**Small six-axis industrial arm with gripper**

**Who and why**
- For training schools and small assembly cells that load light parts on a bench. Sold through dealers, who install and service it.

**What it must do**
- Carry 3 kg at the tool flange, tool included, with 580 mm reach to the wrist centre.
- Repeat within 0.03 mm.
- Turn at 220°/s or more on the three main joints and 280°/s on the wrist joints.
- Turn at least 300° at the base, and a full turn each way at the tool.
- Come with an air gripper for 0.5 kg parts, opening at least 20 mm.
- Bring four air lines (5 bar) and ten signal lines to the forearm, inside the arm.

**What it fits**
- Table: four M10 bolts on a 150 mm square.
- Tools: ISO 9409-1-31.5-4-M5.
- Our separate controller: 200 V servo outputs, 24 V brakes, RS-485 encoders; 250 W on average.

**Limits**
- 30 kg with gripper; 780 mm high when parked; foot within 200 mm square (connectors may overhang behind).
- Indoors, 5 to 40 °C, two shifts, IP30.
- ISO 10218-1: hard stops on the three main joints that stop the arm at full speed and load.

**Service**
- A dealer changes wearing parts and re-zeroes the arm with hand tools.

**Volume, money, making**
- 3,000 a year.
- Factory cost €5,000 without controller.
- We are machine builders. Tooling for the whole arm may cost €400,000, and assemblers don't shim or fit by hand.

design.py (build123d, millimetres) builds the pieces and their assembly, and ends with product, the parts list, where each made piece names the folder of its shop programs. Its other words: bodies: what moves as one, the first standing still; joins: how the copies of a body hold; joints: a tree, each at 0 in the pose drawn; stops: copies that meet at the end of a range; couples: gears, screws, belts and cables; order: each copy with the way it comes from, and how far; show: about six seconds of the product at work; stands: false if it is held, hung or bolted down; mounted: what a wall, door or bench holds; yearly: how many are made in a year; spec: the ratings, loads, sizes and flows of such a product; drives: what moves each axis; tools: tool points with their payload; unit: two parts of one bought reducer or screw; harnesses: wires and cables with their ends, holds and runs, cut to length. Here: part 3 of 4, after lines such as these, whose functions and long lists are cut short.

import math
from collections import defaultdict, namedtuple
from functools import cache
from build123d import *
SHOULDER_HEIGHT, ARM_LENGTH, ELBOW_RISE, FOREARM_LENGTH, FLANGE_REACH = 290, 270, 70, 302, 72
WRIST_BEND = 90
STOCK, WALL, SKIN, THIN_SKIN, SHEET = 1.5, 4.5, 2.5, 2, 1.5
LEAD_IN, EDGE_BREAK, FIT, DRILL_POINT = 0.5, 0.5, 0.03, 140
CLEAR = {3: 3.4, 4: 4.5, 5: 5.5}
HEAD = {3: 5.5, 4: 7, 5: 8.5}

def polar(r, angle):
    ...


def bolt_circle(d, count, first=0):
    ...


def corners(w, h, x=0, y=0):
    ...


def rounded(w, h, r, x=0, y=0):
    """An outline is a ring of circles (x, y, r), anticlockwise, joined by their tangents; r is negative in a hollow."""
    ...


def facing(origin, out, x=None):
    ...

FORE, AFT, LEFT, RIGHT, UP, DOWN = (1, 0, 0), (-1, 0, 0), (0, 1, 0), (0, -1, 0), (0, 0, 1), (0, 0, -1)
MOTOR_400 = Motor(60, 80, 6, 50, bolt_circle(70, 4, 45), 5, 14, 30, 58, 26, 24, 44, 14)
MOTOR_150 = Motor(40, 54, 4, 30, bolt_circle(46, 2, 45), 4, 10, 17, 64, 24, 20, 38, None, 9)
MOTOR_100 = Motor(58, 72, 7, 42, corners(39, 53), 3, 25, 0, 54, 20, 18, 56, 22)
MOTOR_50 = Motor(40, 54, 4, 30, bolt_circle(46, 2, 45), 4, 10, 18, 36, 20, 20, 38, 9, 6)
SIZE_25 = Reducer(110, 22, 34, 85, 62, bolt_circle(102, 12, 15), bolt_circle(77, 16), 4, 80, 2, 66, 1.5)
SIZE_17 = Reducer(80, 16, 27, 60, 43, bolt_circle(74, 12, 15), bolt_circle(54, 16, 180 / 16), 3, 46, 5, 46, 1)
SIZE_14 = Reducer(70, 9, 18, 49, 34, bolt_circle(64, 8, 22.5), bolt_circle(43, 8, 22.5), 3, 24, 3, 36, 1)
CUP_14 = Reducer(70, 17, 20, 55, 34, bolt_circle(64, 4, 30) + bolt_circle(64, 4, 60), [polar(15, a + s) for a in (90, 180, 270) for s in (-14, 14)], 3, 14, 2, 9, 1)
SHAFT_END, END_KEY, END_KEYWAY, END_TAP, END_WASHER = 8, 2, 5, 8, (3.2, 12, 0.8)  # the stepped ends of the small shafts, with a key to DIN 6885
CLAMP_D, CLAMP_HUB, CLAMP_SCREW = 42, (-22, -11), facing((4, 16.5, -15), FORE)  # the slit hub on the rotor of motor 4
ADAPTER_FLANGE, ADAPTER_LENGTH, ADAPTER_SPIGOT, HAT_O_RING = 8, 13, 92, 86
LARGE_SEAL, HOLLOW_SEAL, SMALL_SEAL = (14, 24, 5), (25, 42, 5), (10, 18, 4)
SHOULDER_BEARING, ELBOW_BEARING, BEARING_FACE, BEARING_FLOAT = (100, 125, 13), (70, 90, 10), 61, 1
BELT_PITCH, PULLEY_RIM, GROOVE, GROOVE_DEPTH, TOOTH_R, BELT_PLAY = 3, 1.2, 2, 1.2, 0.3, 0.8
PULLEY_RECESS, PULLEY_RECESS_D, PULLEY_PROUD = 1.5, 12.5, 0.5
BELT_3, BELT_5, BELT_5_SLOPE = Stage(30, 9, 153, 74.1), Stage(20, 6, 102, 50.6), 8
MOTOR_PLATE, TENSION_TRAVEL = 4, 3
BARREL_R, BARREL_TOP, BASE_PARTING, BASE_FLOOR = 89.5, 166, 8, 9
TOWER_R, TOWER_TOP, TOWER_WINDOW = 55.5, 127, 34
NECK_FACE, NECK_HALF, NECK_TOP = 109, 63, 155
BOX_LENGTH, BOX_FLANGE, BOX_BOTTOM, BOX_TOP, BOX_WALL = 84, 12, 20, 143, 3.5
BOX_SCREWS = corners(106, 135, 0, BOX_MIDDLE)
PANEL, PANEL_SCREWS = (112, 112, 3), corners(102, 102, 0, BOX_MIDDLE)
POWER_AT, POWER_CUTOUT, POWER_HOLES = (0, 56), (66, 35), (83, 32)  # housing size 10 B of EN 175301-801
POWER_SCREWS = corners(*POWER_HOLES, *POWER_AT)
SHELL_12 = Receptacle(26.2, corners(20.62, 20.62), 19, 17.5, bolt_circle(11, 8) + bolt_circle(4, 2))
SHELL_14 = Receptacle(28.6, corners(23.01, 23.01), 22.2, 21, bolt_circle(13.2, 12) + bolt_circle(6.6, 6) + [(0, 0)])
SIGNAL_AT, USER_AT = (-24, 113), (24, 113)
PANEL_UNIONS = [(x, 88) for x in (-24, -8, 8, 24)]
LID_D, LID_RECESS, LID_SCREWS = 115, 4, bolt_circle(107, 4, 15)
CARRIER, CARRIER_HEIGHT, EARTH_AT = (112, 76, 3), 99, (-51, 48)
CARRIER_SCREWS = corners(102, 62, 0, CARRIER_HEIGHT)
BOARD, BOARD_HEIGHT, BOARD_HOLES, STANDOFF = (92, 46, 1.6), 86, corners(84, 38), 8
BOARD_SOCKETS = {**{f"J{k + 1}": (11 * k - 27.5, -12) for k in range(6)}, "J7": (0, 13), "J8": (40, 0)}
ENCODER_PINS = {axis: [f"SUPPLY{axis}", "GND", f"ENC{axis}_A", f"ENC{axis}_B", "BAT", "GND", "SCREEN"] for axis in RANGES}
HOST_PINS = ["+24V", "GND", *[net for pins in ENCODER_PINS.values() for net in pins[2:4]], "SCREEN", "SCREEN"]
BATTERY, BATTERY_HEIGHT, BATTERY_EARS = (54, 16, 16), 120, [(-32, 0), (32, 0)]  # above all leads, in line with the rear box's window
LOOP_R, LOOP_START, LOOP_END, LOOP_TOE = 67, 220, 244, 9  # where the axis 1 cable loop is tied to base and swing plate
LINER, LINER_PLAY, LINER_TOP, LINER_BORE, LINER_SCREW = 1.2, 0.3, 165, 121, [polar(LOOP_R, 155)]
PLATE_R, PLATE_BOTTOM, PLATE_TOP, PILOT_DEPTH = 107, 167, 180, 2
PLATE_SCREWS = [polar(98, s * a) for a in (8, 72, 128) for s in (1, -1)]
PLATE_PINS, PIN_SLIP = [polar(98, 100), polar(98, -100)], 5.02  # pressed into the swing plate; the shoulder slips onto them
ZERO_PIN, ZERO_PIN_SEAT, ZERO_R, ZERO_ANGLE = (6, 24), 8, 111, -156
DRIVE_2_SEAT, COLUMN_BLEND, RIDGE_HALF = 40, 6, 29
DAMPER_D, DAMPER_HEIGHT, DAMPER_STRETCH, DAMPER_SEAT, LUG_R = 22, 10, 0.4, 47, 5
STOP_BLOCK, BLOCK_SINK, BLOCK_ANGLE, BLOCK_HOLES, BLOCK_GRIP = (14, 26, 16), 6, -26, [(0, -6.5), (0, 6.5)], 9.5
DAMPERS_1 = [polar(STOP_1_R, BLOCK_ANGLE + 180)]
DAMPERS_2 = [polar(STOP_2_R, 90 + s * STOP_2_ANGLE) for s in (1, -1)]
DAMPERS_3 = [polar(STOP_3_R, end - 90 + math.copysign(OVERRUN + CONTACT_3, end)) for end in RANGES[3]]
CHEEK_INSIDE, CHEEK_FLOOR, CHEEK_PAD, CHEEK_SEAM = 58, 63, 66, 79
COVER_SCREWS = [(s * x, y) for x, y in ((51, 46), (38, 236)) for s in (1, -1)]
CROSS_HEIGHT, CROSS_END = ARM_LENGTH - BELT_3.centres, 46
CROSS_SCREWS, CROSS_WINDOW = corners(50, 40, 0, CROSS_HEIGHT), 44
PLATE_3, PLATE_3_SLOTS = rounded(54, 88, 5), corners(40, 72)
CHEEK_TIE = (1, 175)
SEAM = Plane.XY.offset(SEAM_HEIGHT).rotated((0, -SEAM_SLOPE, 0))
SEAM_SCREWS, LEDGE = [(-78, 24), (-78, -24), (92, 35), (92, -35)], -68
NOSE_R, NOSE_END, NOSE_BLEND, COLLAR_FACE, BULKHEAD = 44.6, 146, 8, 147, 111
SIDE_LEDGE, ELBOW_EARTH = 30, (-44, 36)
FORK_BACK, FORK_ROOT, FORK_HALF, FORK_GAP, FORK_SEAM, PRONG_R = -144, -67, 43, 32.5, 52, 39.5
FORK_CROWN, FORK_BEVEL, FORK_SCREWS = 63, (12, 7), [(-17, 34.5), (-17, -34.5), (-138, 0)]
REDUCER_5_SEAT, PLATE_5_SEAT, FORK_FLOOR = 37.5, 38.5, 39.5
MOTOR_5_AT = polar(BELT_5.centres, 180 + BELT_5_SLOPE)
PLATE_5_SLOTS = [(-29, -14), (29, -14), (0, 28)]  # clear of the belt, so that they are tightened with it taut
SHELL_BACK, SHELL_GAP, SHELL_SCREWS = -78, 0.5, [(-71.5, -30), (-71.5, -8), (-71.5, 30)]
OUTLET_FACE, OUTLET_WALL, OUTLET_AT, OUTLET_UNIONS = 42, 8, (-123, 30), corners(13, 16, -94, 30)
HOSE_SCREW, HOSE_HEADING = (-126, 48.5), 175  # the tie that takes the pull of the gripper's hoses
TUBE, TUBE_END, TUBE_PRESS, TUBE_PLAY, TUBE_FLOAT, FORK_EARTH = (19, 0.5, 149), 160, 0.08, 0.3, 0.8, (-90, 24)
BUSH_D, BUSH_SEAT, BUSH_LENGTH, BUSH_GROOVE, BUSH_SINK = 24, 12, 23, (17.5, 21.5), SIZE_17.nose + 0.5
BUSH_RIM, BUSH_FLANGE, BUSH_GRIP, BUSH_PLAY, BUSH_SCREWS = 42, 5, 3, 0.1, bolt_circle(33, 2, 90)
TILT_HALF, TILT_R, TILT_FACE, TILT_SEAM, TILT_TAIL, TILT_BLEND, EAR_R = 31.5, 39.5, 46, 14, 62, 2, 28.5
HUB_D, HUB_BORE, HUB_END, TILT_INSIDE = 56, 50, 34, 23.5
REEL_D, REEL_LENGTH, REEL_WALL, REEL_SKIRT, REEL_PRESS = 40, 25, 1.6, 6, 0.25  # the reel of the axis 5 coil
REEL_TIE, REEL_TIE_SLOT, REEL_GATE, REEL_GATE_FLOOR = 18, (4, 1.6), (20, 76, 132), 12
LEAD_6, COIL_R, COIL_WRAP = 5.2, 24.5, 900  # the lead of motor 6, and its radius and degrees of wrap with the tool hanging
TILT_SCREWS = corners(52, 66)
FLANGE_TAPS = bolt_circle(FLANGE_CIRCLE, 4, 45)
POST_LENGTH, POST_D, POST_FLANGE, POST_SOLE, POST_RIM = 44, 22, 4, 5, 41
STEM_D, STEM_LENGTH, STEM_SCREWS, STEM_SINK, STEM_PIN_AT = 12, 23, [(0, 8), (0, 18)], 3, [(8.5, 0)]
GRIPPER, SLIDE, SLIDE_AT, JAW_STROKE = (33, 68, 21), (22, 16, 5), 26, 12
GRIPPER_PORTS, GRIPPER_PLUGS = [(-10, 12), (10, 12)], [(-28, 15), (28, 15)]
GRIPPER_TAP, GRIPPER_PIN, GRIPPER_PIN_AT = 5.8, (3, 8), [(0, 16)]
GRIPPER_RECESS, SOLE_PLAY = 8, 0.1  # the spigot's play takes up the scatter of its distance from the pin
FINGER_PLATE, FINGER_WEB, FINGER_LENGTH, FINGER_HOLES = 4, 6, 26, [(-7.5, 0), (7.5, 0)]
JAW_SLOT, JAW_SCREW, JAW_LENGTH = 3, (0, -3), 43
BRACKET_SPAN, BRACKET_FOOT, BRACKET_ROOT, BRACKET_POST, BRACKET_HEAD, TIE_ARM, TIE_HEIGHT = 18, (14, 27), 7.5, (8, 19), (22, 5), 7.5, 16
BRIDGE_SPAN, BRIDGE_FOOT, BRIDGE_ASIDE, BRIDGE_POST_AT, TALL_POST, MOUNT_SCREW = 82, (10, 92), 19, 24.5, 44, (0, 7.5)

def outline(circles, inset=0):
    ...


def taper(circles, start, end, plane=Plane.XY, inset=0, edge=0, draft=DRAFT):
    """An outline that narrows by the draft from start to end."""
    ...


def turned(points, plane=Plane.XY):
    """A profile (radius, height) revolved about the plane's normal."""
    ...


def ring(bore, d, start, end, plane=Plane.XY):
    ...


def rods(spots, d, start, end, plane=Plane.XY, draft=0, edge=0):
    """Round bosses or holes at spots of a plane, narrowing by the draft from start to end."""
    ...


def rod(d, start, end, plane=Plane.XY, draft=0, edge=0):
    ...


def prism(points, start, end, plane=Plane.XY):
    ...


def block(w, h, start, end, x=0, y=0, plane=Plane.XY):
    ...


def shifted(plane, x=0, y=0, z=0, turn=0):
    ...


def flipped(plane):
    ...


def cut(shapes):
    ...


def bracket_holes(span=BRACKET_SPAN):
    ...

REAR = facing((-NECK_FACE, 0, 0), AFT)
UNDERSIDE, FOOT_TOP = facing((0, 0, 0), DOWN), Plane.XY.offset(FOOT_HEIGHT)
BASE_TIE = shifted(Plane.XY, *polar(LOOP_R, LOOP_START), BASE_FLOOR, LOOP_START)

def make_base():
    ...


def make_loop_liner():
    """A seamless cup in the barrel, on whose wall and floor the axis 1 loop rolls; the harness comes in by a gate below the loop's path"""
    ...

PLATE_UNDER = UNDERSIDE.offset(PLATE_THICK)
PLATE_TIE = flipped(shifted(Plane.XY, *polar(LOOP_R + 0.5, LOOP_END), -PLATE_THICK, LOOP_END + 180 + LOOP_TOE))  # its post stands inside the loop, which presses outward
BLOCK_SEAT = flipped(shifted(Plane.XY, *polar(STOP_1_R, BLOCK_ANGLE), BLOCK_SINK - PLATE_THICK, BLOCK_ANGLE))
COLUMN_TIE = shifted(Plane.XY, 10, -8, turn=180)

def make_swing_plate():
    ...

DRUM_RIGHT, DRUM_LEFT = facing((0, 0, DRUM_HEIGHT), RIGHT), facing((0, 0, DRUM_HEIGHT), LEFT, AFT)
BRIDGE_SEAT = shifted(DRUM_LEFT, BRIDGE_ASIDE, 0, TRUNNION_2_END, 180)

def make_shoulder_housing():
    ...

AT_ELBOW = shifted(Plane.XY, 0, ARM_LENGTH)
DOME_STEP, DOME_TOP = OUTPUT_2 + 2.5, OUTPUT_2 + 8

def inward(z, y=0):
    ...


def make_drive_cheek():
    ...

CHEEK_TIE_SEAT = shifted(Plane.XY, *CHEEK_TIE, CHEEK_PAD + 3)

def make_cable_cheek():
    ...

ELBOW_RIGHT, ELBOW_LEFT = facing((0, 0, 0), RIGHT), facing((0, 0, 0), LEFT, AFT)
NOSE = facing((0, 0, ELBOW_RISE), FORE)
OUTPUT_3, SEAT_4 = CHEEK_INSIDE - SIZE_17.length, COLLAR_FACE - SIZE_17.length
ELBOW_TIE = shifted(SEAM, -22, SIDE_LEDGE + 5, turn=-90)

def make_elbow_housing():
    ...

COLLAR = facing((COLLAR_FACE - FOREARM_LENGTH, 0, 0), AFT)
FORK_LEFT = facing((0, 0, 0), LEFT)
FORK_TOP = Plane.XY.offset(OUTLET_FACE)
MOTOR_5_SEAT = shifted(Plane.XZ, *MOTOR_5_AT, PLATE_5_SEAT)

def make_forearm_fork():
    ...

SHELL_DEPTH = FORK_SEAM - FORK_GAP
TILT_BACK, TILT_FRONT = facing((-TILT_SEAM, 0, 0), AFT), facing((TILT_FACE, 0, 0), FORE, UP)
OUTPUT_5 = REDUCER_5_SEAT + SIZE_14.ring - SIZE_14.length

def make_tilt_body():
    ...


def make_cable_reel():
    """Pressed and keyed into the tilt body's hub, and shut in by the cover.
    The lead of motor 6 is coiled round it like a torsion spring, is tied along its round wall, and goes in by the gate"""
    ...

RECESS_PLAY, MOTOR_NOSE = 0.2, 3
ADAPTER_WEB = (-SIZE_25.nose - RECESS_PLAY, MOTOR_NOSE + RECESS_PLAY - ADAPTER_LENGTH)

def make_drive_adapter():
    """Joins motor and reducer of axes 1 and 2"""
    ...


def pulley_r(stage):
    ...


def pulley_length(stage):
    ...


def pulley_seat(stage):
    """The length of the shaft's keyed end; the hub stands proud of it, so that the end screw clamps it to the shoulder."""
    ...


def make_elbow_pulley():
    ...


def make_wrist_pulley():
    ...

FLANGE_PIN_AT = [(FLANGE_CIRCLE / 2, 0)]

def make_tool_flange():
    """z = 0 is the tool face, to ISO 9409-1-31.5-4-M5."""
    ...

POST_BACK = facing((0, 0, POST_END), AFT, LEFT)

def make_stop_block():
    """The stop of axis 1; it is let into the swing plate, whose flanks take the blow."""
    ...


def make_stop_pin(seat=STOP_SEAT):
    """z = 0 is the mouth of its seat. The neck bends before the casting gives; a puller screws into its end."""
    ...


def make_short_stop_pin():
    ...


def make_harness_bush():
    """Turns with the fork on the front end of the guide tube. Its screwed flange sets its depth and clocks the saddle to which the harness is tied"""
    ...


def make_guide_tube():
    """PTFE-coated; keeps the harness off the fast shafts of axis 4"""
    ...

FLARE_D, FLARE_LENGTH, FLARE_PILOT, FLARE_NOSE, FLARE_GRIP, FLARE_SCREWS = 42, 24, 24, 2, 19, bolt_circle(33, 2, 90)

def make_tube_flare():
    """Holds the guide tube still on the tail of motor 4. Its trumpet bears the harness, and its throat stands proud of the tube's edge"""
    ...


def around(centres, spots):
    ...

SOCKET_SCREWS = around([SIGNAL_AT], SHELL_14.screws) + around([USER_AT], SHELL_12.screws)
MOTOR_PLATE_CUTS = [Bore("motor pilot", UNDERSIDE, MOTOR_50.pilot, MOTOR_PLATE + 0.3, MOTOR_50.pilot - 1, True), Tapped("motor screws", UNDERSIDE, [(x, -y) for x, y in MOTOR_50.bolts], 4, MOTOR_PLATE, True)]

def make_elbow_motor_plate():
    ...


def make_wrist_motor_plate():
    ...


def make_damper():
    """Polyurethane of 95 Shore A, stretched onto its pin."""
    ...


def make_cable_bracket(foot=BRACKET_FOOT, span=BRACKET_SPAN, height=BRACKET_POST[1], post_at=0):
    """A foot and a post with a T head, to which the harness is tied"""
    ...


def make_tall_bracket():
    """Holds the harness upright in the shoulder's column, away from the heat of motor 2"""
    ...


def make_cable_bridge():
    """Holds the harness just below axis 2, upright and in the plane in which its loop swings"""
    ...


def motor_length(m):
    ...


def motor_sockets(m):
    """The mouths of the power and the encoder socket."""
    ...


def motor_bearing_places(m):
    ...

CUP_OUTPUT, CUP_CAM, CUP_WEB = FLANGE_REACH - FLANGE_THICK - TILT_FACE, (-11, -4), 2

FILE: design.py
# ---------------------------------------------------------------- Bought: belts, sockets, fittings, gripper and fasteners


def make_belt(stage):
    """Its teeth are drawn on the two spans."""
    r = pulley_r(stage)
    loop = [(0, 0, r), (stage.centres, 0, r)]
    with BuildPart() as belt:
        with BuildSketch():
            add(outline(loop, -1.2))
            cut(outline(loop))
            with Locations([(x, s * (r - 0.25)) for x in range(9, stage.centres - 8, BELT_PITCH) for s in (1, -1)]):
                Circle(0.9)
        extrude(amount=stage.width)
    return belt.part


SOCKET_DEPTH, UNION_HEAD, UNION_DEPTH, ELBOW_RISE_OFF_PORT, ELBOW_LEG = 10, 5, 12, 4.5, 11
POWER_PINS = [(7 * i, 5 * j + 2.5) for i in range(-3, 4) for j in range(-3, 3)]


def make_power_socket():
    """Heavy-duty bulkhead housing, size 10 B, with a 42-pole insert"""
    with BuildPart() as socket:
        add([taper(rounded(93, 43, 4), 0, 4, draft=0), taper(rounded(73, 43, 4), 4, 28, draft=0), block(64, 33, -SOCKET_DEPTH, 0)])
        cut([taper(rounded(67, 37, 2), 12, 28, draft=0), *rods(corners(*POWER_HOLES), CLEAR[4], 0, 4)])
        add([block(1.6, 1.6, 12, 20, *pin) for pin in POWER_PINS])
    return socket.part


def make_round_socket(shell):
    """Bayonet socket with a square flange."""
    with BuildPart() as socket:
        add([taper(rounded(shell.flange, shell.flange, 2.8), 0, 2, draft=0), rod(shell.barrel, 2, 10), rod(shell.cutout - 0.4, -SOCKET_DEPTH, 0)])
        cut([rod(shell.barrel - 3.5, 5, 10), *rods(shell.screws, 3.2, 0, 2), *rods(shell.pins, 1.2, 2, 5)])
    return socket.part


def hexagon(across, start, end):
    return prism(bolt_circle(across / math.cos(math.pi / 6), 6, 30), start, end)


def make_air_union():
    with BuildPart() as union:
        add([hexagon(10, 0, UNION_HEAD - 1), rod(8, -UNION_DEPTH, UNION_HEAD)])
        cut(rod(4, -UNION_DEPTH, UNION_HEAD))
    return union.part


def make_air_elbow(stem):
    leg = facing((0, 0, ELBOW_RISE_OFF_PORT), FORE)
    with BuildPart() as elbow:
        add([rod(stem, -4, 0), rod(8.6, 0, 9, edge=1.5), rod(8, 0, ELBOW_LEG, leg)])
        cut([rod(2.5, -4, 6), rod(2.4, 0, ELBOW_LEG, leg), rod(4, 5, ELBOW_LEG, leg)])
    return elbow.part


def make_battery():
    with BuildPart() as pack:
        add([taper(rounded(*BATTERY[:2], 3), 0, BATTERY[2], draft=0, edge=2), taper(rounded(72, 10, 4), 0, 2, draft=0)])
        cut(rods(BATTERY_EARS, CLEAR[3], 0, 2))
    return pack.part


def make_tie_mount():
    with BuildPart() as mount:
        add([taper(rounded(8, 15, 2, 0, 3.5), 0, 1.5, draft=0), block(4, 8, 1.5, 3.7)])
        cut([block(4, 3.4, 1.5, 2.7), *rods([MOUNT_SCREW], CLEAR[3], 0, 1.5)])
    return mount.part


GRIPPER_END, GRIPPER_FRONT = facing((0, GRIPPER[1] / 2, 0), LEFT, AFT), facing((GRIPPER[0] / 2, 0, 0), FORE)
GRIPPER_TIE = shifted(facing((-GRIPPER[0] / 2, -2, 11.2), AFT), turn=215)
PISTON_D, PISTON_ENDS, PISTON_DEPTH, PINION_R = 12, (-31, 2.5), 8, 3
GUIDE = [(-2.5, 0), (2.5, 0), (2.5, -1.5), (4.5, -1.5), (4.5, -3.5), (-4.5, -3.5), (-4.5, -1.5), (-2.5, -1.5)]


def piston(plane=Plane.XY, play=0, stroke=0):
    """A slide's piston, whose flank is the rack, and the lug that joins the two; with play and stroke, the room that they need."""
    (near, far), middle = PISTON_ENDS, -PINION_R - PISTON_D / 2 - 0.1
    along = Plane(plane.location * facing((middle, 0, -PISTON_DEPTH), LEFT).location)
    return [rod(PISTON_D + 2 * play, near - stroke - play, far + play, along), block(4 + 2 * play, 4 + stroke + 2 * play, -PISTON_DEPTH - play, -3, -2.2, -stroke / 2, plane)]


def make_gripper_body():
    """z = 0 is its back, whose blind threads end above the two cylinders; the slides run in a closed T guide."""
    w, length, h = GRIPPER
    with BuildPart() as body:
        add(taper(rounded(w, length, 1), 0, h, draft=0))
        for s in (1, -1):
            ends = s * (SLIDE_AT - SLIDE[1] / 2 - JAW_STROKE + 2), s * (SLIDE_AT + SLIDE[1] / 2 - 2)
            cut(prism([(x + math.copysign(FIT, x), h + z + (FIT if z == -1.5 else -FIT if z else 0)) for x, z in GUIDE], *ends, Plane.XZ))
            cut(piston(shifted(Plane.XY, 0, s * SLIDE_AT, h, 90 - 90 * s), FIT, JAW_STROKE))
        cut([block(2, length, z, z + 1.5, w / 2) for z in (4, 7.5)])  # sensor grooves
        cut([rod(GRIPPER_RECESS, 0, 2.5), *rods(FLANGE_TAPS, 4, 0, GRIPPER_TAP), *rods(GRIPPER_PIN_AT, GRIPPER_PIN[0] + FIT / 3, 0, 4)])
        cut([rod(3 + FIT, h - PISTON_DEPTH - 4.5 - FIT, h - PISTON_DEPTH + 4.5 + FIT), rod(2 * PINION_R + 1, h - PISTON_DEPTH - 2.5 - FIT, h - PISTON_DEPTH + 2.5 + FIT)])
        cut([*rods(GRIPPER_PORTS, 5, -5, 0, GRIPPER_END), *rods([MOUNT_SCREW], 3, -5, 0, GRIPPER_TIE)])
        cut([ring(2.4, 3.4, -0.4, 0, shifted(GRIPPER_FRONT, *plug)) for plug in GRIPPER_PLUGS])  # plugs of the air passages
    return body.part


def make_gripper_slide():
    with BuildPart() as slide:
        add([block(*SLIDE[:2], 0.5, 0.5 + SLIDE[2]), prism([(x, z or 1) for x, z in GUIDE], 2 - SLIDE[1] / 2, SLIDE[1] / 2 - 2, Plane.XZ)])
        add(piston())
        cut(rods(FINGER_HOLES, 3, 0.5, 0.5 + SLIDE[2]))
    return slide.part


def make_gripper_pinion():
    """Makes the two slides move alike"""
    with BuildPart() as pinion:
        add([rod(2 * PINION_R, -PISTON_DEPTH - 2.5, 2.5 - PISTON_DEPTH), rod(3, -PISTON_DEPTH - 4.5, 4.5 - PISTON_DEPTH)])
    return pinion.part


KEY_SIZE = {3: 2.5, 4: 3, 5: 4}


def make_screw(m, length, button=False):
    r, tip = HEAD[m] / 2, 0.12 * m
    head = [(r + 0.1, 0), (r + 0.1, 0.25), (r - 0.15, 0.66), (1.3, 1.65)] if button else [(r, 0), (r, 0.9 * m), (0.9 * r, m)]
    with BuildPart() as screw:
        add(turned([(0, -length), (m / 2 - tip, -length), (m / 2, tip - length), (m / 2, 0), *head, (0, head[-1][1])]))
        cut(hexagon(2 if button else KEY_SIZE[m], 0.6 if button else 0.45 * m, m))
    return screw.part


def make_nut(m, across, height):
    with BuildPart() as nut:
        with BuildSketch():
            RegularPolygon(across / 2, 6, major_radius=False)
            Circle(m / 2, mode=Mode.SUBTRACT)
        extrude(amount=height)
    return nut.part


def make_pin(d, length):
    with BuildPart() as pin:
        add(rod(d, 0, length))
        chamfer(pin.edges().filter_by(GeomType.CIRCLE), d / 10)
    return pin.part


def make_o_ring(bore, cord):
    with BuildPart() as o_ring:
        Torus((bore + cord) / 2, cord / 2)
    return o_ring.part


def make_sleeve(bore, d, start, end):
    with BuildPart() as sleeve:
        add(ring(bore, d, start, end))
    return sleeve.part


# ---------------------------------------------------------------- Where the links stand; the robot faces -y

BASE = Rot(0, 0, -90)
SHOULDER = BASE * Pos(0, 0, PLATE_TOP)

RIGHT_CHEEK, LEFT_CHEEK = SHOULDER * DRUM_RIGHT.location, SHOULDER * DRUM_LEFT.location
HOUSING = BASE * Pos(0, 0, SHOULDER_HEIGHT + ARM_LENGTH)
FOREARM = HOUSING * Pos(FOREARM_LENGTH, 0, ELBOW_RISE)
TILT = FOREARM * Rot(0, WRIST_BEND, 0)
TOOL = TILT * TILT_FRONT.offset(FLANGE_REACH - TILT_FACE).location


def on(link, plane=Plane.XY):
    return Plane(link * plane.location)


REDUCERS = {1: on(BASE, shifted(Plane.XY, z=TOWER_TOP + ADAPTER_FLANGE, turn=180)), 2: on(RIGHT_CHEEK).offset(DRIVE_2_SEAT + ADAPTER_FLANGE),
            3: on(RIGHT_CHEEK, inward(CHEEK_INSIDE, ARM_LENGTH)), 4: shifted(on(FOREARM, COLLAR), turn=90),
            5: on(FOREARM, facing((0, -REDUCER_5_SEAT - SIZE_14.ring, 0), LEFT, AFT)), 6: on(TILT, TILT_FRONT)}
MOTORS = {1: REDUCERS[1].offset(-ADAPTER_LENGTH), 2: REDUCERS[2].offset(-ADAPTER_LENGTH), 3: shifted(on(RIGHT_CHEEK), 0, CROSS_HEIGHT, CHEEK_PAD),
          4: flipped(REDUCERS[4].offset(COLLAR_FACE - BULKHEAD)), 5: shifted(on(FOREARM, MOTOR_5_SEAT), turn=180), 6: REDUCERS[6].offset(-CUP_14.length)}
WATTS = {1: 400, 2: 400, 3: 150, 4: 100, 5: 50, 6: 50}
MOTOR_OF = {400: MOTOR_400, 150: MOTOR_150, 100: MOTOR_100, 50: MOTOR_50}

# ---------------------------------------------------------------- Assembly, step by step

places, bodies, joins, order = defaultdict(list), defaultdict(list, base=[]), [], []


def place(piece, body, plane, spots=((0, 0),)):
    """Sets copies of a piece on a plane, and gives their names."""
    names = [f"{piece}-{len(places[piece]) + k + 1}" for k in range(len(spots))]
    places[piece] += [plane.location * Pos(*spot) for spot in spots]
    bodies[body] += names
    return names


def put(names, way, travel):
    order.append({"put": names, "from": tuple(way), "travel": travel})


def fit(piece, body, plane, spots=((0, 0),), travel=40, join=None):
    """Places copies and puts them in along the plane's normal; with a negative travel they come from behind it."""
    names = place(piece, body, plane, spots)
    put(names, plane.z_dir * math.copysign(1, travel), abs(travel))
    joins.extend([name, *join] for name in names if join)
    return names


def screws(m, length, body, plane, spots=((0, 0),), kind="Screw"):
    """Cap screws are of class 12.9, zinc flake coated, and button screws of 10.9; those that clamp metal get medium thread locker, all but the earth screws.
    The reducers' flanges drive by friction: they go together dry, with 4 N m on M4 and 1.8 N m on M3 (1.2 N m at reducer 5)."""
    return fit(f"{kind} M{m}x{length}", body, plane, spots, length + 30)


def bench(name, since, way, travel):
    """The steps since then are done aside, and what they build is put in as one."""
    order[since:] = [{"group": name, "steps": order[since:]}]
    put([f"@{name}"], way, travel)


def motor(axis, body):
    plane, name = MOTORS[axis], f"Motor {WATTS[axis]} W"
    parts = [copy for part in ("stator", "brake", "encoder") for copy in place(f"{name} {part}", body, plane)]
    parts += [copy for z in motor_bearing_places(MOTOR_OF[WATTS[axis]]) for copy in place(f"{name} bearing", body, plane.offset(z))]
    return parts + place(f"{name} rotor", f"rotor {axis}", plane)


def reducer(name, axis, hat, spline, cam):
    parts = (("roller ring", hat), ("flexspline", hat), ("circular spline", spline), ("wave generator", cam))
    return [copy for part, body in parts for copy in place(f"{name} {part}", body, REDUCERS[axis])]


def output_o_ring(g, axis, body):
    fit(f"O-ring {g.o_ring}", body, REDUCERS[axis].offset(g.length - 0.4 * g.cord), travel=5)


def main_drive(axis, fixed, output):
    plane, since, g = REDUCERS[axis], len(order), SIZE_25
    adapter, = fit("Drive adapter", fixed, plane)
    fit("Shaft seal 14", fixed, plane.offset(ADAPTER_WEB[1] + 0.3), travel=-20, join=(adapter, "press"))
    put(motor(axis, fixed), -plane.z_dir, 40)  # the key is set once the shaft is through the seal; it is drawn as part of the rotor
    screws(5, 12, fixed, flipped(MOTORS[axis]).offset(MOTOR_400.flange), MOTOR_400.bolts)
    fit(f"O-ring {HAT_O_RING}", fixed, plane.offset(0.4 * g.cord))
    put(reducer("Reducer 25", axis, fixed, output, f"rotor {axis}"), plane.z_dir, 40)
    screws(5, 12, f"rotor {axis}", plane.offset(g.ring))
    bench(f"drive {axis}", since, plane.z_dir, 170)
    screws(4, 40, fixed, plane.offset(g.ring), g.bolts)
    output_o_ring(g, axis, output)


def dampers(body, casting, plane, spots, pin="Stop pin"):
    for spot, copy in zip(spots, fit(pin, body, plane, spots, 60, (casting, "press"))):
        fit("Damper", body, plane, [spot], join=(copy, "press"))


def bracket(body, plane, travel=40, piece="Cable bracket"):
    """Gives its last screw."""
    fit(piece, body, plane, travel=travel)
    return screws(3, 8, body, plane.offset(SHEET), bracket_holes(), "Button screw")[-1]


def earth_screw(body, plane):
    """Its face is masked when the casting is painted."""
    fit("Earth washer", body, plane)
    return screws(4, 8, body, plane.offset(1))[0]


def pulley(piece, stage, body, plane, travel):
    fit(piece, body, plane, travel=travel)
    face = plane.offset(pulley_length(stage)) if travel > 0 else flipped(plane.offset(PULLEY_RECESS))
    fit("End washer", body, face)
    screws(3, 8, body, face.offset(END_WASHER[2]), kind="Button screw")


def belt_motor(axis, body, name, stage, plane, pad):
    since = len(order)
    fit(f"{name} motor plate", body, plane)
    put(motor(axis, body), -plane.z_dir, 30)
    screws(4, 8, body, flipped(plane).offset(MOTOR_50.flange), MOTOR_PLATE_CUTS[1].spots)
    pulley(f"{name} pulley", stage, f"rotor {axis}", MOTORS[axis].offset(stage.start - pad - BELT_PLAY / 2 - PULLEY_RIM), 20)
    bench(f"motor {axis}", since, plane.z_dir, 140)


def belt(piece, body, plane):
    order.append({"put": place(piece, body, plane), "in_place": "wound"})


def input_reach(stage, back):
    """How far a reducer's input shaft stands out to carry its pulley."""
    return stage.start - BELT_PLAY / 2 + pulley_seat(stage) - back


REACH_3, REACH_5 = input_reach(BELT_3, CHEEK_INSIDE), input_reach(BELT_5, REDUCER_5_SEAT + SIZE_14.ring)

# Base and axis 1
fit("Base", "base", on(BASE))
fit("Loop liner", "base", on(BASE), travel=170)
fit("Button screw M3x8", "base", on(BASE).offset(BASE_FLOOR + LINER), LINER_SCREW, 170)
dampers("base", "Base-1", on(BASE).offset(NECK_TOP), DAMPERS_1)
fit("Zero pin", "base", on(BASE).offset(NECK_TOP - ZERO_PIN_SEAT), [polar(ZERO_R, ZERO_ANGLE)], join=("Base-1", "press"))
BASE_OPEN = bracket("base", on(BASE, BASE_TIE), 170)
main_drive(1, "base", "shoulder")
start = len(order)
fit("Swing plate", "shoulder", on(SHOULDER))
PLATE_LOOSE = bracket("shoulder", on(SHOULDER, PLATE_TIE))
fit("Stop block", "shoulder", on(SHOULDER, BLOCK_SEAT))
screws(5, 16, "shoulder", on(SHOULDER, BLOCK_SEAT).offset(BLOCK_GRIP), BLOCK_HOLES)
fit("Dowel", "shoulder", on(SHOULDER).offset(-6), PLATE_PINS, join=("Swing plate-1", "press"))
bench("swing plate", start, UP, 50)
screws(4, 18, "shoulder", on(SHOULDER), SIZE_25.taps)
PLATE_ON = bracket("shoulder", on(SHOULDER, COLUMN_TIE), piece="Tall bracket")

# Shoulder and axis 2
fit("Shoulder housing", "shoulder", on(SHOULDER))
for spot in PLATE_SCREWS:  # the base stands on a pedestal, and axis 1 is turned until a long bit passes the side of the foot
    screws(5, 16, "shoulder", on(SHOULDER, PLATE_UNDER).offset(-5), [spot])
dampers("shoulder", "Shoulder housing-1", on(RIGHT_CHEEK).offset(DAMPER_SEAT), DAMPERS_2)
main_drive(2, "shoulder", "lower arm")

# Drive cheek and axis 3
start = len(order)
fit("Drive cheek", "lower arm", on(RIGHT_CHEEK))
put(reducer("Reducer 17", 3, "lower arm", "elbow", "input 3"), REDUCERS[3].z_dir, 50)
screws(3, 25, "lower arm", REDUCERS[3].offset(SIZE_17.ring), SIZE_17.bolts)
pulley("Elbow pulley", BELT_3, "input 3", REDUCERS[3].offset(-REACH_3 - PULLEY_PROUD - PULLEY_RECESS), -20)
bench("drive cheek", start, REDUCERS[2].z_dir, 140)
screws(4, 16, "lower arm", on(RIGHT_CHEEK).offset(DOME_TOP), SIZE_25.taps)
belt_motor(3, "lower arm", "Elbow", BELT_3, MOTORS[3], CHEEK_PAD)
screws(4, 10, "lower arm", MOTORS[3].offset(MOTOR_PLATE), PLATE_3_SLOTS)
belt("Elbow belt", "lower arm", shifted(on(RIGHT_CHEEK), 0, CROSS_HEIGHT, BELT_3.start, 90))
output_o_ring(SIZE_17, 3, "elbow")

# Elbow housing and cable cheek
start = len(order)
fit("Elbow housing", "elbow", on(HOUSING))
dampers("elbow", "Elbow housing-1", on(HOUSING, ELBOW_RIGHT).offset(DAMPER_SEAT), DAMPERS_3, "Short stop pin")
fit("Shaft seal 25", "elbow", on(HOUSING, NOSE).offset(SEAT_4 - LEAD_IN - HOLLOW_SEAL[2]), join=("Elbow housing-1", "press"))
bench("elbow housing", start, REDUCERS[3].z_dir, 60)
screws(3, 12, "elbow", REDUCERS[3].offset(SIZE_17.length + 6), SIZE_17.taps)
start = len(order)
fit("Cable cheek", "lower arm", on(LEFT_CHEEK))
for name, link, seat in (("Shoulder", "shoulder", Plane.XY), ("Elbow", "elbow", AT_ELBOW)):
    seat = on(LEFT_CHEEK, seat).offset(BEARING_FACE)
    rings = place(f"{name} bearing inner ring", link, seat) + place(f"{name} bearing outer ring", "lower arm", seat)
    put(rings, seat.z_dir, 30)
    joins += [[rings[1], "Cable cheek-1", "press"], [rings[0], f"{name} housing-1", "glue"]]  # a weak retaining compound, which sets once the ring has found its place
bench("cable cheek", start, on(LEFT_CHEEK).z_dir, 40)  # it centres itself on the two trunnions before its screws are tightened
screws(5, 16, "lower arm", on(LEFT_CHEEK).offset(CROSS_END + 7), CROSS_SCREWS)
fit("Cable bridge", "shoulder", on(SHOULDER, BRIDGE_SEAT))
screws(3, 8, "shoulder", on(SHOULDER, BRIDGE_SEAT).offset(SHEET), bracket_holes(BRIDGE_SPAN), "Button screw")
CHEEK_ON = bracket("lower arm", on(LEFT_CHEEK, CHEEK_TIE_SEAT))

# Forearm, with the reducers of axes 4 and 5
start = len(order)
fit("Forearm fork", "forearm", on(FOREARM))
inner_start = len(order)
put(reducer("Reducer 14", 5, "forearm", "tilt", "input 5"), UP, 10)
pulley("Wrist pulley", BELT_5, "input 5", REDUCERS[5].offset(-REACH_5 - PULLEY_PROUD - PULLEY_RECESS), -20)
bench("reducer 5", inner_start, -REDUCERS[5].z_dir, 40)
screws(3, 14, "forearm", flipped(REDUCERS[5]), SIZE_14.bolts)
output_o_ring(SIZE_14, 5, "tilt")
put(place("Tilt body", "tilt", on(TILT)), REDUCERS[5].z_dir, 90)
screws(3, 10, "tilt", REDUCERS[5].offset(SIZE_14.length + OUTPUT_5 - TILT_INSIDE), SIZE_14.taps, "Button screw")
fit("Air union", "forearm", on(FOREARM, FORK_TOP), OUTLET_UNIONS)
fit("Round socket", "forearm", on(FOREARM, FORK_TOP), [OUTLET_AT])
screws(3, 6, "forearm", on(FOREARM, FORK_TOP).offset(2), around([OUTLET_AT], SHELL_12.screws), "Button screw")
BUSH_BACK = on(HOUSING, NOSE).offset(COLLAR_FACE + BUSH_SINK)
fit("Harness bush", "forearm", BUSH_BACK, travel=-40)
screws(3, 8, "forearm", flipped(BUSH_BACK.offset(BUSH_FLANGE - BUSH_GRIP)), BUSH_SCREWS, "Button screw")
put(reducer("Hollow reducer", 4, "forearm", "elbow", "rotor 4"), REDUCERS[4].z_dir, 30)
screws(3, 25, "forearm", REDUCERS[4].offset(SIZE_17.ring), SIZE_17.bolts)
output_o_ring(SIZE_17, 4, "elbow")
bench("forearm", start, -REDUCERS[4].z_dir, 60)
screws(3, 14, "elbow", flipped(MOTORS[4]), SIZE_17.taps)
order.append({"put": motor(4, "elbow"), "path": [tuple(MOTORS[4].z_dir * -55), (0, 0, 100)]})
fit("Screw M3x16", "elbow", flipped(MOTORS[4]).offset(MOTOR_100.flange), MOTOR_100.bolts, 220)
screws(3, 12, "rotor 4", on(MOTORS[4].location, CLAMP_SCREW))
joins.append(["Motor 100 W rotor-1", "Hollow reducer wave generator-1", "clamp"])
FLARE_FACE = flipped(MOTORS[4]).offset(motor_length(MOTOR_100))
start = len(order)
fit("Tube flare", "elbow", FLARE_FACE)
fit("Guide tube", "elbow", REDUCERS[4].offset(COLLAR_FACE - TUBE_END), travel=-30, join=("Tube flare-1", "press"))
bench("guide tube", start, FLARE_FACE.z_dir, 160)  # it goes in dry, and comes out the same way to free motor 4
screws(3, 25, "elbow", FLARE_FACE.offset(FLARE_GRIP), FLARE_SCREWS)
fit("Cable bracket", "elbow", flipped(on(HOUSING, ELBOW_TIE).offset(SHEET)), travel=-40)
screws(3, 8, "elbow", on(HOUSING, ELBOW_TIE).offset(SHEET), bracket_holes(), "Button screw")
ELBOW_EARTH_SCREW = earth_screw("elbow", shifted(on(HOUSING, SEAM), *ELBOW_EARTH))
FORK_EARTH_SCREW = earth_screw("forearm", flipped(shifted(on(FOREARM, Plane.XZ), *FORK_EARTH, FORK_GAP)))

# Motor 5, once the harness is tied in the empty fork
belt_motor(5, "forearm", "Wrist", BELT_5, on(FOREARM, MOTOR_5_SEAT), PLATE_5_SEAT)
screws(3, 10, "forearm", on(FOREARM, MOTOR_5_SEAT).offset(MOTOR_PLATE), PLATE_5_SLOTS)
belt("Wrist belt", "forearm", shifted(on(FOREARM, Plane.XZ), *MOTOR_5_AT, BELT_5.start, BELT_5_SLOPE))

# Axis 6
start = len(order)
put(place("Wrist reducer roller ring", "tilt", REDUCERS[6]) + place("Wrist reducer circular spline", "tilt", MOTORS[6].offset(CUP_14.length))
    + place("Wrist reducer flexspline", "flange", REDUCERS[6]) + place("Wrist reducer wave generator", "rotor 6", MOTORS[6].offset(CUP_14.length)), UP, 10)
fit("Shaft seal 10", "tilt", MOTORS[6].offset(MOTOR_NOSE + RECESS_PLAY), travel=-20, join=("Wrist reducer circular spline-1", "press"))
put(motor(6, "tilt"), -MOTORS[6].z_dir, 30)
screws(4, 10, "tilt", flipped(MOTORS[6]).offset(MOTOR_50.flange), MOTOR_PLATE_CUTS[1].spots)
screws(3, 10, "rotor 6", REDUCERS[6].offset(CUP_WEB))
bench("drive 6", start, REDUCERS[6].z_dir, 110)
screws(3, 22, "tilt", REDUCERS[6].offset(CUP_14.ring - 2), CUP_14.bolts)
fit(f"O-ring {CUP_14.o_ring}", "flange", REDUCERS[6].offset(CUP_OUTPUT - CUP_14.nose - 0.4 * CUP_14.cord))
fit("Tool flange", "flange", on(TOOL))
screws(3, 10, "flange", on(TOOL).offset(-3.5), CUP_14.taps)
fit("Cable reel", "tilt", on(TILT, FORK_LEFT).offset(HUB_END), join=("Tilt body-1", "press"))
SHELL = on(FOREARM, FORK_LEFT).offset(FORK_GAP)
fit("Wrist shell", "forearm", SHELL)
fit("Insert", "forearm", SHELL.offset(SHELL_DEPTH), FORK_SCREWS[:2], join=("Wrist shell-1", "press"))  # knurled, and pushed in hot
screws(3, 8, "forearm", SHELL.offset(SKIN), SHELL_SCREWS[1:], "Button screw")
fit("Tie mount", "forearm", shifted(shifted(SHELL, *SHELL_SCREWS[0], SKIN, 100), 0, -MOUNT_SCREW[1]))
WRIST_ON, = screws(3, 10, "forearm", SHELL.offset(SKIN + 1.5), SHELL_SCREWS[:1], "Button screw")

# Encoder board, battery and connector plate
BACK = on(BASE, REAR)
BOARD_SEAT, BATTERY_SEAT, PANEL_FACE = shifted(BACK, 0, BOARD_HEIGHT, STANDOFF), shifted(BACK, 0, BATTERY_HEIGHT, CARRIER[2]), BACK.offset(BOX_LENGTH + PANEL[2])
start = len(order)
fit("Board carrier", "base", BACK)
fit("Standoff", "base", BOARD_SEAT.offset(-STANDOFF), BOARD_HOLES, join=("Board carrier-1", "press"))
fit("Encoder board", "base", BOARD_SEAT)
screws(3, 6, "base", BOARD_SEAT.offset(BOARD[2]), BOARD_HOLES, "Button screw")
fit("Battery", "base", BATTERY_SEAT)
screws(3, 6, "base", BATTERY_SEAT.offset(2), BATTERY_EARS, "Button screw")
bench("board carrier", start, BACK.z_dir, 30)
screws(4, 10, "base", BACK.offset(CARRIER[2]), CARRIER_SCREWS)
EARTH_SCREW = earth_screw("base", shifted(BACK, *EARTH_AT))
fit("Rear box", "base", BACK, travel=90)
screws(4, 20, "base", BACK.offset(BOX_FLANGE), BOX_SCREWS)
start = len(order)
fit("Connector plate", "base", BACK.offset(BOX_LENGTH))
fit("Power socket", "base", PANEL_FACE, [POWER_AT])
screws(4, 12, "base", PANEL_FACE.offset(4), POWER_SCREWS)
fit("Nut M4", "base", PANEL_FACE.offset(-PANEL[2] - 3.2), POWER_SCREWS, -20)
fit("Signal socket", "base", PANEL_FACE, [SIGNAL_AT])
fit("Round socket", "base", PANEL_FACE, [USER_AT])
screws(3, 6, "base", PANEL_FACE.offset(2), SOCKET_SCREWS, "Button screw")
fit("Air union", "base", PANEL_FACE, PANEL_UNIONS)
fit("Union nut", "base", PANEL_FACE.offset(-PANEL[2] - 4), PANEL_UNIONS, -20)
bench("connector plate", start, BACK.z_dir, 45)
screws(3, 8, "base", PANEL_FACE, PANEL_SCREWS)

# Covers
fit("Bottom lid", "base", on(BASE, UNDERSIDE).offset(-LID_RECESS))
screws(3, 8, "base", on(BASE, UNDERSIDE).offset(SHEET - LID_RECESS), LID_SCREWS, "Button screw")
for piece, link, rim, floor, spots in (
        ("Arm cover", "lower arm", on(RIGHT_CHEEK).offset(CHEEK_SEAM), SKIN, COVER_SCREWS),
        ("Arm cover", "lower arm", on(LEFT_CHEEK).offset(CHEEK_SEAM), SKIN, COVER_SCREWS),
        ("Elbow cover", "elbow", on(HOUSING, SEAM), SKIN, SEAM_SCREWS),
        ("Tilt cover", "tilt", on(TILT, TILT_BACK), SKIN, TILT_SCREWS),
        ("Forearm cover", "forearm", on(FOREARM, Plane.XZ).offset(FORK_SEAM), THIN_SKIN, FORK_SCREWS),
        ("Forearm cover", "forearm", SHELL.offset(SHELL_DEPTH), THIN_SKIN, FORK_SCREWS)):
    fit(piece, link, rim, travel=80)
    screws(3, 8, link, rim.offset(floor), spots)

# Tool
GRIP = on(TOOL).offset(POST_LENGTH)
start = len(order)
fit("Gripper post", "flange", on(TOOL))
fit("Flange pin", "flange", on(TOOL).offset(-4), FLANGE_PIN_AT, -20, join=("Gripper post-1", "press"))
bench("post", start, GRIP.z_dir, 30)
screws(5, 10, "flange", on(TOOL).offset(POST_FLANGE), FLANGE_TAPS)
start = len(order)
fit("Gripper sole", "flange", on(TOOL))
fit("Gripper pin", "flange", GRIP.offset(-POST_SOLE), GRIPPER_PIN_AT, 20, join=("Gripper sole-1", "press"))
fit("Gripper pin", "flange", flipped(GRIP).offset(1), STEM_PIN_AT, 30, join=("Gripper sole-1", "press"))
SLIDES = {"jaw A": shifted(GRIP, 0, SLIDE_AT, GRIPPER[2]), "jaw B": shifted(GRIP, 0, -SLIDE_AT, GRIPPER[2], 180)}
put(place("Gripper body", "flange", GRIP) + place("Gripper pinion", "pinion", GRIP.offset(GRIPPER[2]))
    + [copy for jaw, slide in SLIDES.items() for copy in place("Gripper slide", jaw, slide)], GRIP.z_dir, 30)
screws(4, 10, "flange", flipped(GRIP).offset(POST_SOLE), FLANGE_TAPS)
bench("gripper", start, GRIP.z_dir, 40)
screws(4, 12, "flange", on(TOOL, POST_BACK).offset(POST_D / 2 - STEM_SINK), STEM_SCREWS)  # the gripper is changed by these two
for jaw, slide in SLIDES.items():
    root = slide.offset(0.5 + SLIDE[2])
    fit("Finger", jaw, root)
    screws(3, 8, jaw, root.offset(FINGER_PLATE), FINGER_HOLES)
    fit("Jaw", jaw, root.offset(FINGER_LENGTH - JAW_SLOT))
    screws(3, 12, jaw, root.offset(FINGER_LENGTH - JAW_SLOT + 9), [JAW_SCREW])
PORT_ELBOWS = [shifted(on(GRIP.location, GRIPPER_END), *port, turn=turn) for port, turn in zip(GRIPPER_PORTS, (35, 0))]
OUTLET_ELBOWS = [shifted(on(FOREARM, FORK_TOP), *union, UNION_HEAD, turn) for union, turn in zip(OUTLET_UNIONS[1:3], (135, HOSE_HEADING))]
fit("Tie mount", "flange", on(GRIP.location, GRIPPER_TIE))
screws(3, 6, "flange", on(GRIP.location, GRIPPER_TIE).offset(1.5), [MOUNT_SCREW], "Button screw")
fit("Tie mount", "forearm", shifted(shifted(on(FOREARM, FORK_TOP), *HOSE_SCREW, turn=HOSE_HEADING + 90), 0, -MOUNT_SCREW[1]))
screws(3, 6, "forearm", on(FOREARM, FORK_TOP).offset(1.5), [HOSE_SCREW], "Button screw")
for seat in PORT_ELBOWS:
    fit("Port elbow", "flange", seat)
for k, seat in enumerate(OUTLET_ELBOWS):
    fit("Plug-in elbow", "forearm", seat, join=(f"Air union-{k + 2}", "press"))  # its stem is held by the union's collet

# ---------------------------------------------------------------- Wiring; points are in the robot's own frame, x forward and y to its left
# The controller stands in a cabinet of its own and is left out. It gives these rails:
#   3 x 200 V from six servo amplifiers, through the power socket: 2.8 A to motors 1 and 2, 1.2 A to 3, 0.9 A to 4, 0.7 A to 5 and 6, three times that at peak;
#   24 V, 0.3 A from six brake outputs, through the same socket; a brake holds when its coil is off;
#   24 V, 0.5 A through the signal socket to the encoder board, which gives each encoder a fused 5 V, 80 mA and the 3.6 V of the battery;
#   six RS-485 pairs through the same socket, one from each encoder straight to its amplifier, terminated at those two ends: 2.5 Mbit/s, read 16,000 times a second;
#   ten user lines of 49 V, 0.5 A and four air lines of 5 bar, from the connector plate to the top of the forearm.
# The stop buttons on cabinet and pendant open the amplifiers' contactors and cut the brake outputs.
# Each link is earthed through its motor by an AWG20 core; base, elbow and forearm also have a bonding lead on a screw of their own.

MOTOR_LEADS = {400: ("AWG22", 2.8), 150: ("AWG24", 1.2), 100: ("AWG26", 0.9), 50: ("AWG26", 0.7)}
COLOURS = ["brown", "red", "orange", "yellow", "green", "blue", "violet", "grey", "white", "black"]
USER_PINS = [*SHELL_12.pins, polar(8, 112), polar(8, 292)]


def at(x, y, z):
    return tuple((BASE * Pos(x, y, z)).position)


def round_axis_1(angle, z):
    return at(*polar(LOOP_R + 1, angle), z)


def coil_5():
    """The turns round the reel, from the top at its foot to the tie."""
    foot, height = HUB_END + REEL_WALL + LEAD_6 / 2, SHOULDER_HEIGHT + ARM_LENGTH + ELBOW_RISE
    spots = [(polar(COIL_R, 90 - angle), foot + (HUB_END + REEL_TIE - foot) * angle / COIL_WRAP) for angle in range(0, COIL_WRAP - 15, 20)]
    return [at(FOREARM_LENGTH + x, y, height + z) for (x, z), y in spots]


def end(copy, by, plane, **more):
    return {"on": copy, "by": by, "at": tuple(plane.origin), "out": tuple(plane.z_dir), "row": tuple(plane.x_dir), **more}


def seat_of(copy):
    piece, number = copy.rsplit("-", 1)
    return Plane(places[piece][int(number) - 1])


def contacts(copy, spots):
    """The back of a socket."""
    back = flipped(seat_of(copy)).offset(SOCKET_DEPTH)
    return end(copy, "solder", back, pins={str(k + 1): tuple(back.from_local_coords(spot)) for k, spot in enumerate(spots)})


def tie(copy, x, y, height=TIE_HEIGHT):
    seat = seat_of(copy)
    return {"tie": copy, "at": tuple(seat.from_local_coords((x, y, height))), "along": tuple(seat.y_dir)}


def tie_on_post(copy, height=11, off=10):
    return tie(copy, BRACKET_ROOT + off, 0, height) | {"along": tuple(seat_of(copy).z_dir)}


def earth_ring(screw, out):
    return {"on": screw, "by": "ring M4", "at": tuple(seat_of(screw).origin), "out": at(*out), "row": tuple(seat_of(screw).z_dir)}


def after(step, **items):
    """Ends that are plugged, or holds that are closed, after that step."""
    return {name: item | {"after": step} for name, item in items.items()}


def unions(*numbers):
    return {f"air{k}": end(f"Air union-{k}", "fitting", flipped(seat_of(f"Air union-{k}")).offset(UNION_DEPTH)) for k in numbers}


def breakout(point, along):
    return {"at": at(*point), "along": at(*along)}


def sleeved(*via, cover="braid"):
    return {"via": list(via), "cover": cover}


def hose(start, finish, colour="blue"):
    return {"kind": f"{colour} PU hose", "colour": colour, "d": 4, "from": start, "to": finish}


def motor_ends(axis):
    copy = f"Motor {WATTS[axis]} W encoder-{list(WATTS.values())[:axis].count(WATTS[axis])}"
    power, feedback = (on(MOTORS[axis].location, mouth) for mouth in motor_sockets(MOTOR_OF[WATTS[axis]]))
    return {f"m{axis}": end(copy, "Micro-Fit 2x3", power, fitted_in_place=axis > 4), f"e{axis}": end(copy, "JST GH 7", feedback, fitted_in_place=axis > 4)}


def motor_wires(axis):
    size, amps = MOTOR_LEADS[WATTS[axis]]
    leads = [*[(f"{phase}{axis}", size, colour, amps) for phase, colour in zip("UVW", ("red", "white", "black"))], ("PE", "AWG20", "green-yellow", 0),
             (f"BRAKE{axis}", "AWG26", "orange", 0.3), (f"BRAKE{axis}_0V", "AWG26", "blue", 0.3)]
    return [[net, f"power.{6 * axis - 5 + k}", f"m{axis}.{k + 1}", f"{gauge} PTFE 600 V {colour}", load] for k, (net, gauge, colour, load) in enumerate(leads)]


def encoder_cable(axis):
    """Three pairs and the screen's drain wire, which the board's screws join to the base."""
    cores = [[net, str(k + 1), str(k + 1), COLOURS[k], 0.08] for k, net in enumerate(ENCODER_PINS[axis])]
    return {"kind": "3x2x0.05 screened twisted-pair torsion robot cable with drain wire", "d": 3, "from": f"b{axis}", "to": f"e{axis}", "cores": cores}


def user_cable(pins, drain):
    cores = [[f"USER{pin}", str(pin), str(pin), COLOURS[pin - 1], 0.5] for pin in pins] + [["SCREEN", str(drain), str(drain), "grey", 0]]
    return {"kind": "5x0.08 screened torsion robot cable with drain wire", "d": 2.8, "from": "user_in", "to": "user_out", "cores": cores}


def host_cable(kind, d, pins, amps):
    return {"kind": kind, "d": d, "from": "socket", "to": "board", "cores": [[HOST_PINS[pin - 1], str(pin), str(pin), colour, amps] for pin, colour in zip(pins, COLOURS)]}


# The harness goes into the open base first, is tied under the swing plate before that is lowered, and is led on through each link as the arm grows.
# Its loop of axis 1 has a spiral guard and those of axes 3 and 5 a braid, all greased. Over axes 2 and 4 its members lie loose and greased, so that each bends and twists by itself.
ARM_HARNESS = {
    "name": "Arm", "after": BASE_OPEN,
    "ends": {
        "power": contacts("Power socket-1", POWER_PINS), "user_in": contacts("Round socket-2", USER_PINS), **unions(5, 6, 7, 8),
        **after(PLATE_ON, **motor_ends(1)),
        **after(CHEEK_ON, **motor_ends(2), **motor_ends(3)),
        **after(ELBOW_EARTH_SCREW, **motor_ends(4), elbow_earth=earth_ring(ELBOW_EARTH_SCREW, -SEAM.x_dir)),
        **after(FORK_EARTH_SCREW, **unions(1, 2, 3, 4), user_out=contacts("Round socket-1", USER_PINS), fork_earth=earth_ring(FORK_EARTH_SCREW, AFT)),
        **after(WRIST_ON, **motor_ends(5), **motor_ends(6)),
        **after(EARTH_SCREW, earth=earth_ring(EARTH_SCREW, (0, -0.8, -0.6)),
                **{f"b{axis}": {"board": "Encoder board-1", "ref": f"J{axis}", "keyed": "numbered sleeves; each amplifier checks its encoder's serial number"} for axis in MOTORS}),
    },

    "holds": {
        "neck": breakout((-100, -8, 40), (1, -0.25, -0.15)), "floor": tie("Cable bracket-1", 1, TIE_ARM),
        **after(PLATE_LOOSE, plate=tie("Cable bracket-2", 1, TIE_ARM), slot=tie("Cable bracket-2", 1, -TIE_ARM)),
        **after(PLATE_ON, column=tie_on_post("Tall bracket-1", TALL_POST - 8, 11)),
        **after(CHEEK_ON, bridge=tie("Cable bridge-1", BRACKET_ROOT + 10.8, BRIDGE_POST_AT - TIE_ARM), lower=tie("Cable bracket-3", -CHEEK_TIE[0], -TIE_ARM), upper=tie("Cable bracket-3", 1, TIE_ARM)),
        **after(ELBOW_EARTH_SCREW, elbow=tie_on_post("Cable bracket-4")),
        **after(FORK_EARTH_SCREW, bush=tie("Harness bush-1", -2, 0, sum(BUSH_GROOVE) / 2) | {"along": at(*FORE)}),
        **after(WRIST_ON, shell=tie("Tie mount-1", 0, 0, 6.5), reel=tie("Cable reel-1", (REEL_D + LEAD_6) / 2, 0, REEL_TIE), hub=breakout((309, 27, 644), (1, -0.6, 0))),
    },
    "runs": [
        # A turn of slack in every lead lets the connector plate come 100 mm off and fold down, clear of battery and board
        ["power", 200, at(-163, 12, 58), at(-156, 34, 50), at(-152, 28, 32), at(-148, -4, 30), at(-142, -36, 33), at(-128, -36, 45), at(-118, -16, 44), "neck"],
        ["user_in", 220, at(-162, -12, 126), at(-150, 22, 131), at(-138, 49, 104), at(-130, 42, 58), "neck"],
        *[[f"air{k + 5}", 205, at(-160, -y, 96), at(-150, math.copysign(22, y) - y, 114), at(-146, math.copysign(46, y), 90), at(-138, math.copysign(38, y), 58), "neck"] for k, (y, _) in enumerate(PANEL_UNIONS)],
        ["power", 196, at(-168, -20, 40), at(-166, -44, 34), at(-156, -24, 27), at(-160, 20, 27), at(-140, 44, 28), at(-122, 28, 30), "earth"],
        *[[f"b{axis}", 119 if axis == 5 else 115, at(-156, -BOARD_SOCKETS[f"J{axis}"][0], 58), "neck"] for axis in MOTORS],
        sleeved("neck", 93, at(-70, 3, TOWER_WINDOW), at(-50, 3, TOWER_WINDOW - 2), "m1"), ["neck", 93, at(-70, -3, TOWER_WINDOW), at(-50, -3, TOWER_WINDOW - 2), "e1"],
        sleeved("neck", 72, at(-70, -22, 33), "floor"),
        sleeved("floor", 488, *[round_axis_1(*p) for p in ((250, 23), (280, 21), (315, 21), (353, 21), (375, 26), (403, 48), (415, 88), (403, 126), (373, 148), (330, 151), (300, 151), (275, 151))], "plate", cover="spiral"),
        sleeved("plate", 2 * TIE_ARM, "slot"),
        sleeved("slot", 132, at(-50, -40, 157), at(-58, -20, 176), at(-48, -9, 192), at(-24, -8, 193), "column"),
        sleeved("column", 125, at(10, 25, 246), at(20, 52, 256), at(30, 64, 270), "m2"), ["column", 145, at(14, 22, 244), at(26, 46, 256), at(38, 55, 284), "e2"],
        sleeved("column", 131, at(-2, 12, 243), at(0, 40, 249), at(0, 70, 253), "bridge"),
        ["bridge", 209, at(4, 88, 365), "lower"],
        ["lower", 2 * TIE_ARM, "upper"],
        sleeved("lower", 144, at(16, 78, 476), at(32, 68, 456), at(24, 68, 422), at(10, 70, 404), "m3"), ["lower", 140, at(16, 82, 479), at(33, 73, 459), at(20, 73, 431), "e3"],
        sleeved("upper", 185, at(0, 83, 520), at(0, 62, 550), at(0, 30, 562), at(-7, 18, 586), "elbow"),
        sleeved("elbow", 120, at(-16, 26, 652), at(6, 16, 682), "m4"), ["elbow", 135, at(-16, 20, 652), at(5, 0, 682), "e4"],
        ["elbow", 110, at(-38, 32, 638), at(-66, 33, 622), "elbow_earth"],
        ["elbow", 385, at(-25, 22, 645), at(-27, 16, 670), at(-46, 0, 682), at(-67, -12, 664), at(-64, -10, 640), at(-42, -3, 629), *[at(x, 0, 630) for x in (-15, 20, 60, 100, 140)], "bush"],
        ["bush", 64, at(188, 8, 632), at(184, 26, 640), "user_out"], ["bush", 65, at(184, -10, 640), at(178, -24, 650), "fork_earth"],
        ["bush", 71, at(188, -4, 641), at(206, 4, 643), "air1"], ["bush", 84, at(187, 0, 640), at(203, 22, 641), "air2"],
        ["bush", 69, at(185, 8, 637), at(191, 26, 641), "air3"], ["bush", 59, at(186, 2, 639), at(196, 13, 644), "air4"],
        ["bush", 55, at(180, 10, 630), at(172, 22, 622), "m5"], ["bush", 110, at(184, 10, 632), at(184, 28, 632), at(176, 42, 620), at(168, 34, 609), "e5"],
        sleeved("bush", 104, at(184, 12, 633), at(192, 36, 640), at(214, 44, 656), "shell"),
        sleeved("shell", 447, at(270, 39, 657), *coil_5(), "reel"),
        sleeved("reel", 72, at(290, 50, 615), at(286, 46, 626), at(290, 40, 638), at(299, 33, 643), "hub"),
        ["hub", 62, at(332, 19, 653), "m6"], ["hub", 72, at(333, 12, 655), "e6"],
    ],
    "wires": [*[wire for axis in MOTORS for wire in motor_wires(axis)],
              ["PE", "power.37", "earth.1", "1.5 mm2 green-yellow"],
              ["PE", "power.38", "elbow_earth.1", "0.75 mm2 PTFE green-yellow"], ["PE", "power.39", "fork_earth.1", "0.75 mm2 PTFE green-yellow"]],
    "cables": [*[encoder_cable(axis) for axis in MOTORS], user_cable(range(1, 6), 11), user_cable(range(6, 11), 12), *[hose(f"air{k + 4}", f"air{k}") for k in range(1, 5)]],
}

SIGNAL_LEAD = {
    "name": "Signal lead", "after": EARTH_SCREW,
    "ends": {"socket": contacts("Signal socket-1", SHELL_14.pins[:len(HOST_PINS)]), "board": {"board": "Encoder board-1", "ref": "J7"}},
    "runs": [["board", 230, at(-152, -2, 96), at(-172, -16, 84), at(-166, -44, 90), at(-148, -46, 114), at(-140, -20, 130), at(-154, 14, 122), "socket"]],
    "cables": [host_cable("2x0.22 twisted pair", 2.4, (1, 2), 0.5),
               *[host_cable("3x2x0.22 screened twisted-pair cable with drain wire", 4.6, (*range(first, first + 6), drain), 0.06) for first, drain in ((3, 15), (9, 16))]],
}

BATTERY_LEAD = {
    "name": "Battery lead", "after": EARTH_SCREW,
    "ends": {"cell": end("Battery-1", "lead", on(BATTERY_SEAT.location, facing((BATTERY[0] / 2, 0, 10), FORE))), "board": {"board": "Encoder board-1", "ref": "J8"}},
    "runs": [{"via": ["cell", 60, at(-136, -42, 104), "board"], "cover": "twisted"}],
    "wires": [["CELL", "cell.1", "board.1", "AWG26 red", 0.01], ["GND", "cell.2", "board.2", "AWG26 black", 0.01]],
}

ELBOW_MOUTH = facing((ELBOW_LEG, 0, ELBOW_RISE_OFF_PORT), FORE)
TOOL_AIR = {
    "name": "Tool air",
    "ends": {f"{name}{k}": end(f"{piece}-{k}", "fitting", on(seat_of(f"{piece}-{k}").location, ELBOW_MOUTH)) for name, piece in (("outlet", "Plug-in elbow"), ("port", "Port elbow")) for k in (1, 2)},
    "holds": {"wrap": tie("Tie mount-3", 0, 0, 8.5), "gripper": tie("Tie mount-2", 0, 0, 8.5)},
    "runs": [["outlet1", 40.7, "wrap"], ["outlet2", 24.4, "wrap"],
             {"via": ["wrap", 470, at(110, 70, 676), at(85, 75, 610), at(150, 70, 560), at(245, 50, 558), at(274, 20, 540), "gripper"], "cover": "spiral"},  # slack for axis 6
             ["gripper", 92, at(277, -18, 484), at(286, -46, 482), "port1"], ["gripper", 86, at(270, -16, 486), at(258, -34, 492), "port2"]],
    "cables": [hose(f"outlet{k}", f"port{k}", "black") for k in (1, 2)],
}


def copies(piece, shape):
    return [where * shape for where in places[piece]]


if __name__ == "__main__":
    assembly = Compound(children=[
        *copies("Base", make_base()),  # Base
        *copies("Loop liner", make_loop_liner()),  # Loop liner
        *copies("Cable bracket", make_cable_bracket()),  # Cable bracket
        *copies("Stop pin", make_stop_pin()),  # Stop pin
        *copies("Short stop pin", make_short_stop_pin()),  # Short stop pin
        *copies("Damper", make_damper()),  # Damper
        *copies("Drive adapter", make_drive_adapter()),  # Drive adapter
        *copies("Swing plate", make_swing_plate()),  # Swing plate
        *copies("Stop block", make_stop_block()),  # Stop block
        *copies("Tall bracket", make_tall_bracket()),  # Tall bracket
        *copies("Shoulder housing", make_shoulder_housing()),  # Shoulder housing
        *copies("Drive cheek", make_drive_cheek()),  # Drive cheek
        *copies("Elbow pulley", make_elbow_pulley()),  # Elbow pulley
        *copies("Elbow motor plate", make_elbow_motor_plate()),  # Elbow motor plate
        *copies("Elbow housing", make_elbow_housing()),  # Elbow housing
        *copies("Cable cheek", make_cable_cheek()),  # Cable cheek
        *copies("Cable bridge", make_cable_bridge()),  # Cable bridge
        *copies("Forearm fork", make_forearm_fork()),  # Forearm fork
        *copies("Wrist pulley", make_wrist_pulley()),  # Wrist pulley
        *copies("Tilt body", make_tilt_body()),  # Tilt body
        *copies("Cable reel", make_cable_reel()),  # Cable reel
        *copies("Wrist motor plate", make_wrist_motor_plate()),  # Wrist motor plate
        *copies("Guide tube", make_guide_tube()),  # Guide tube
        *copies("Harness bush", make_harness_bush()),  # Harness bush
        *copies("Tube flare", make_tube_flare()),  # Tube flare
        *copies("Tool flange", make_tool_flange()),  # Tool flange
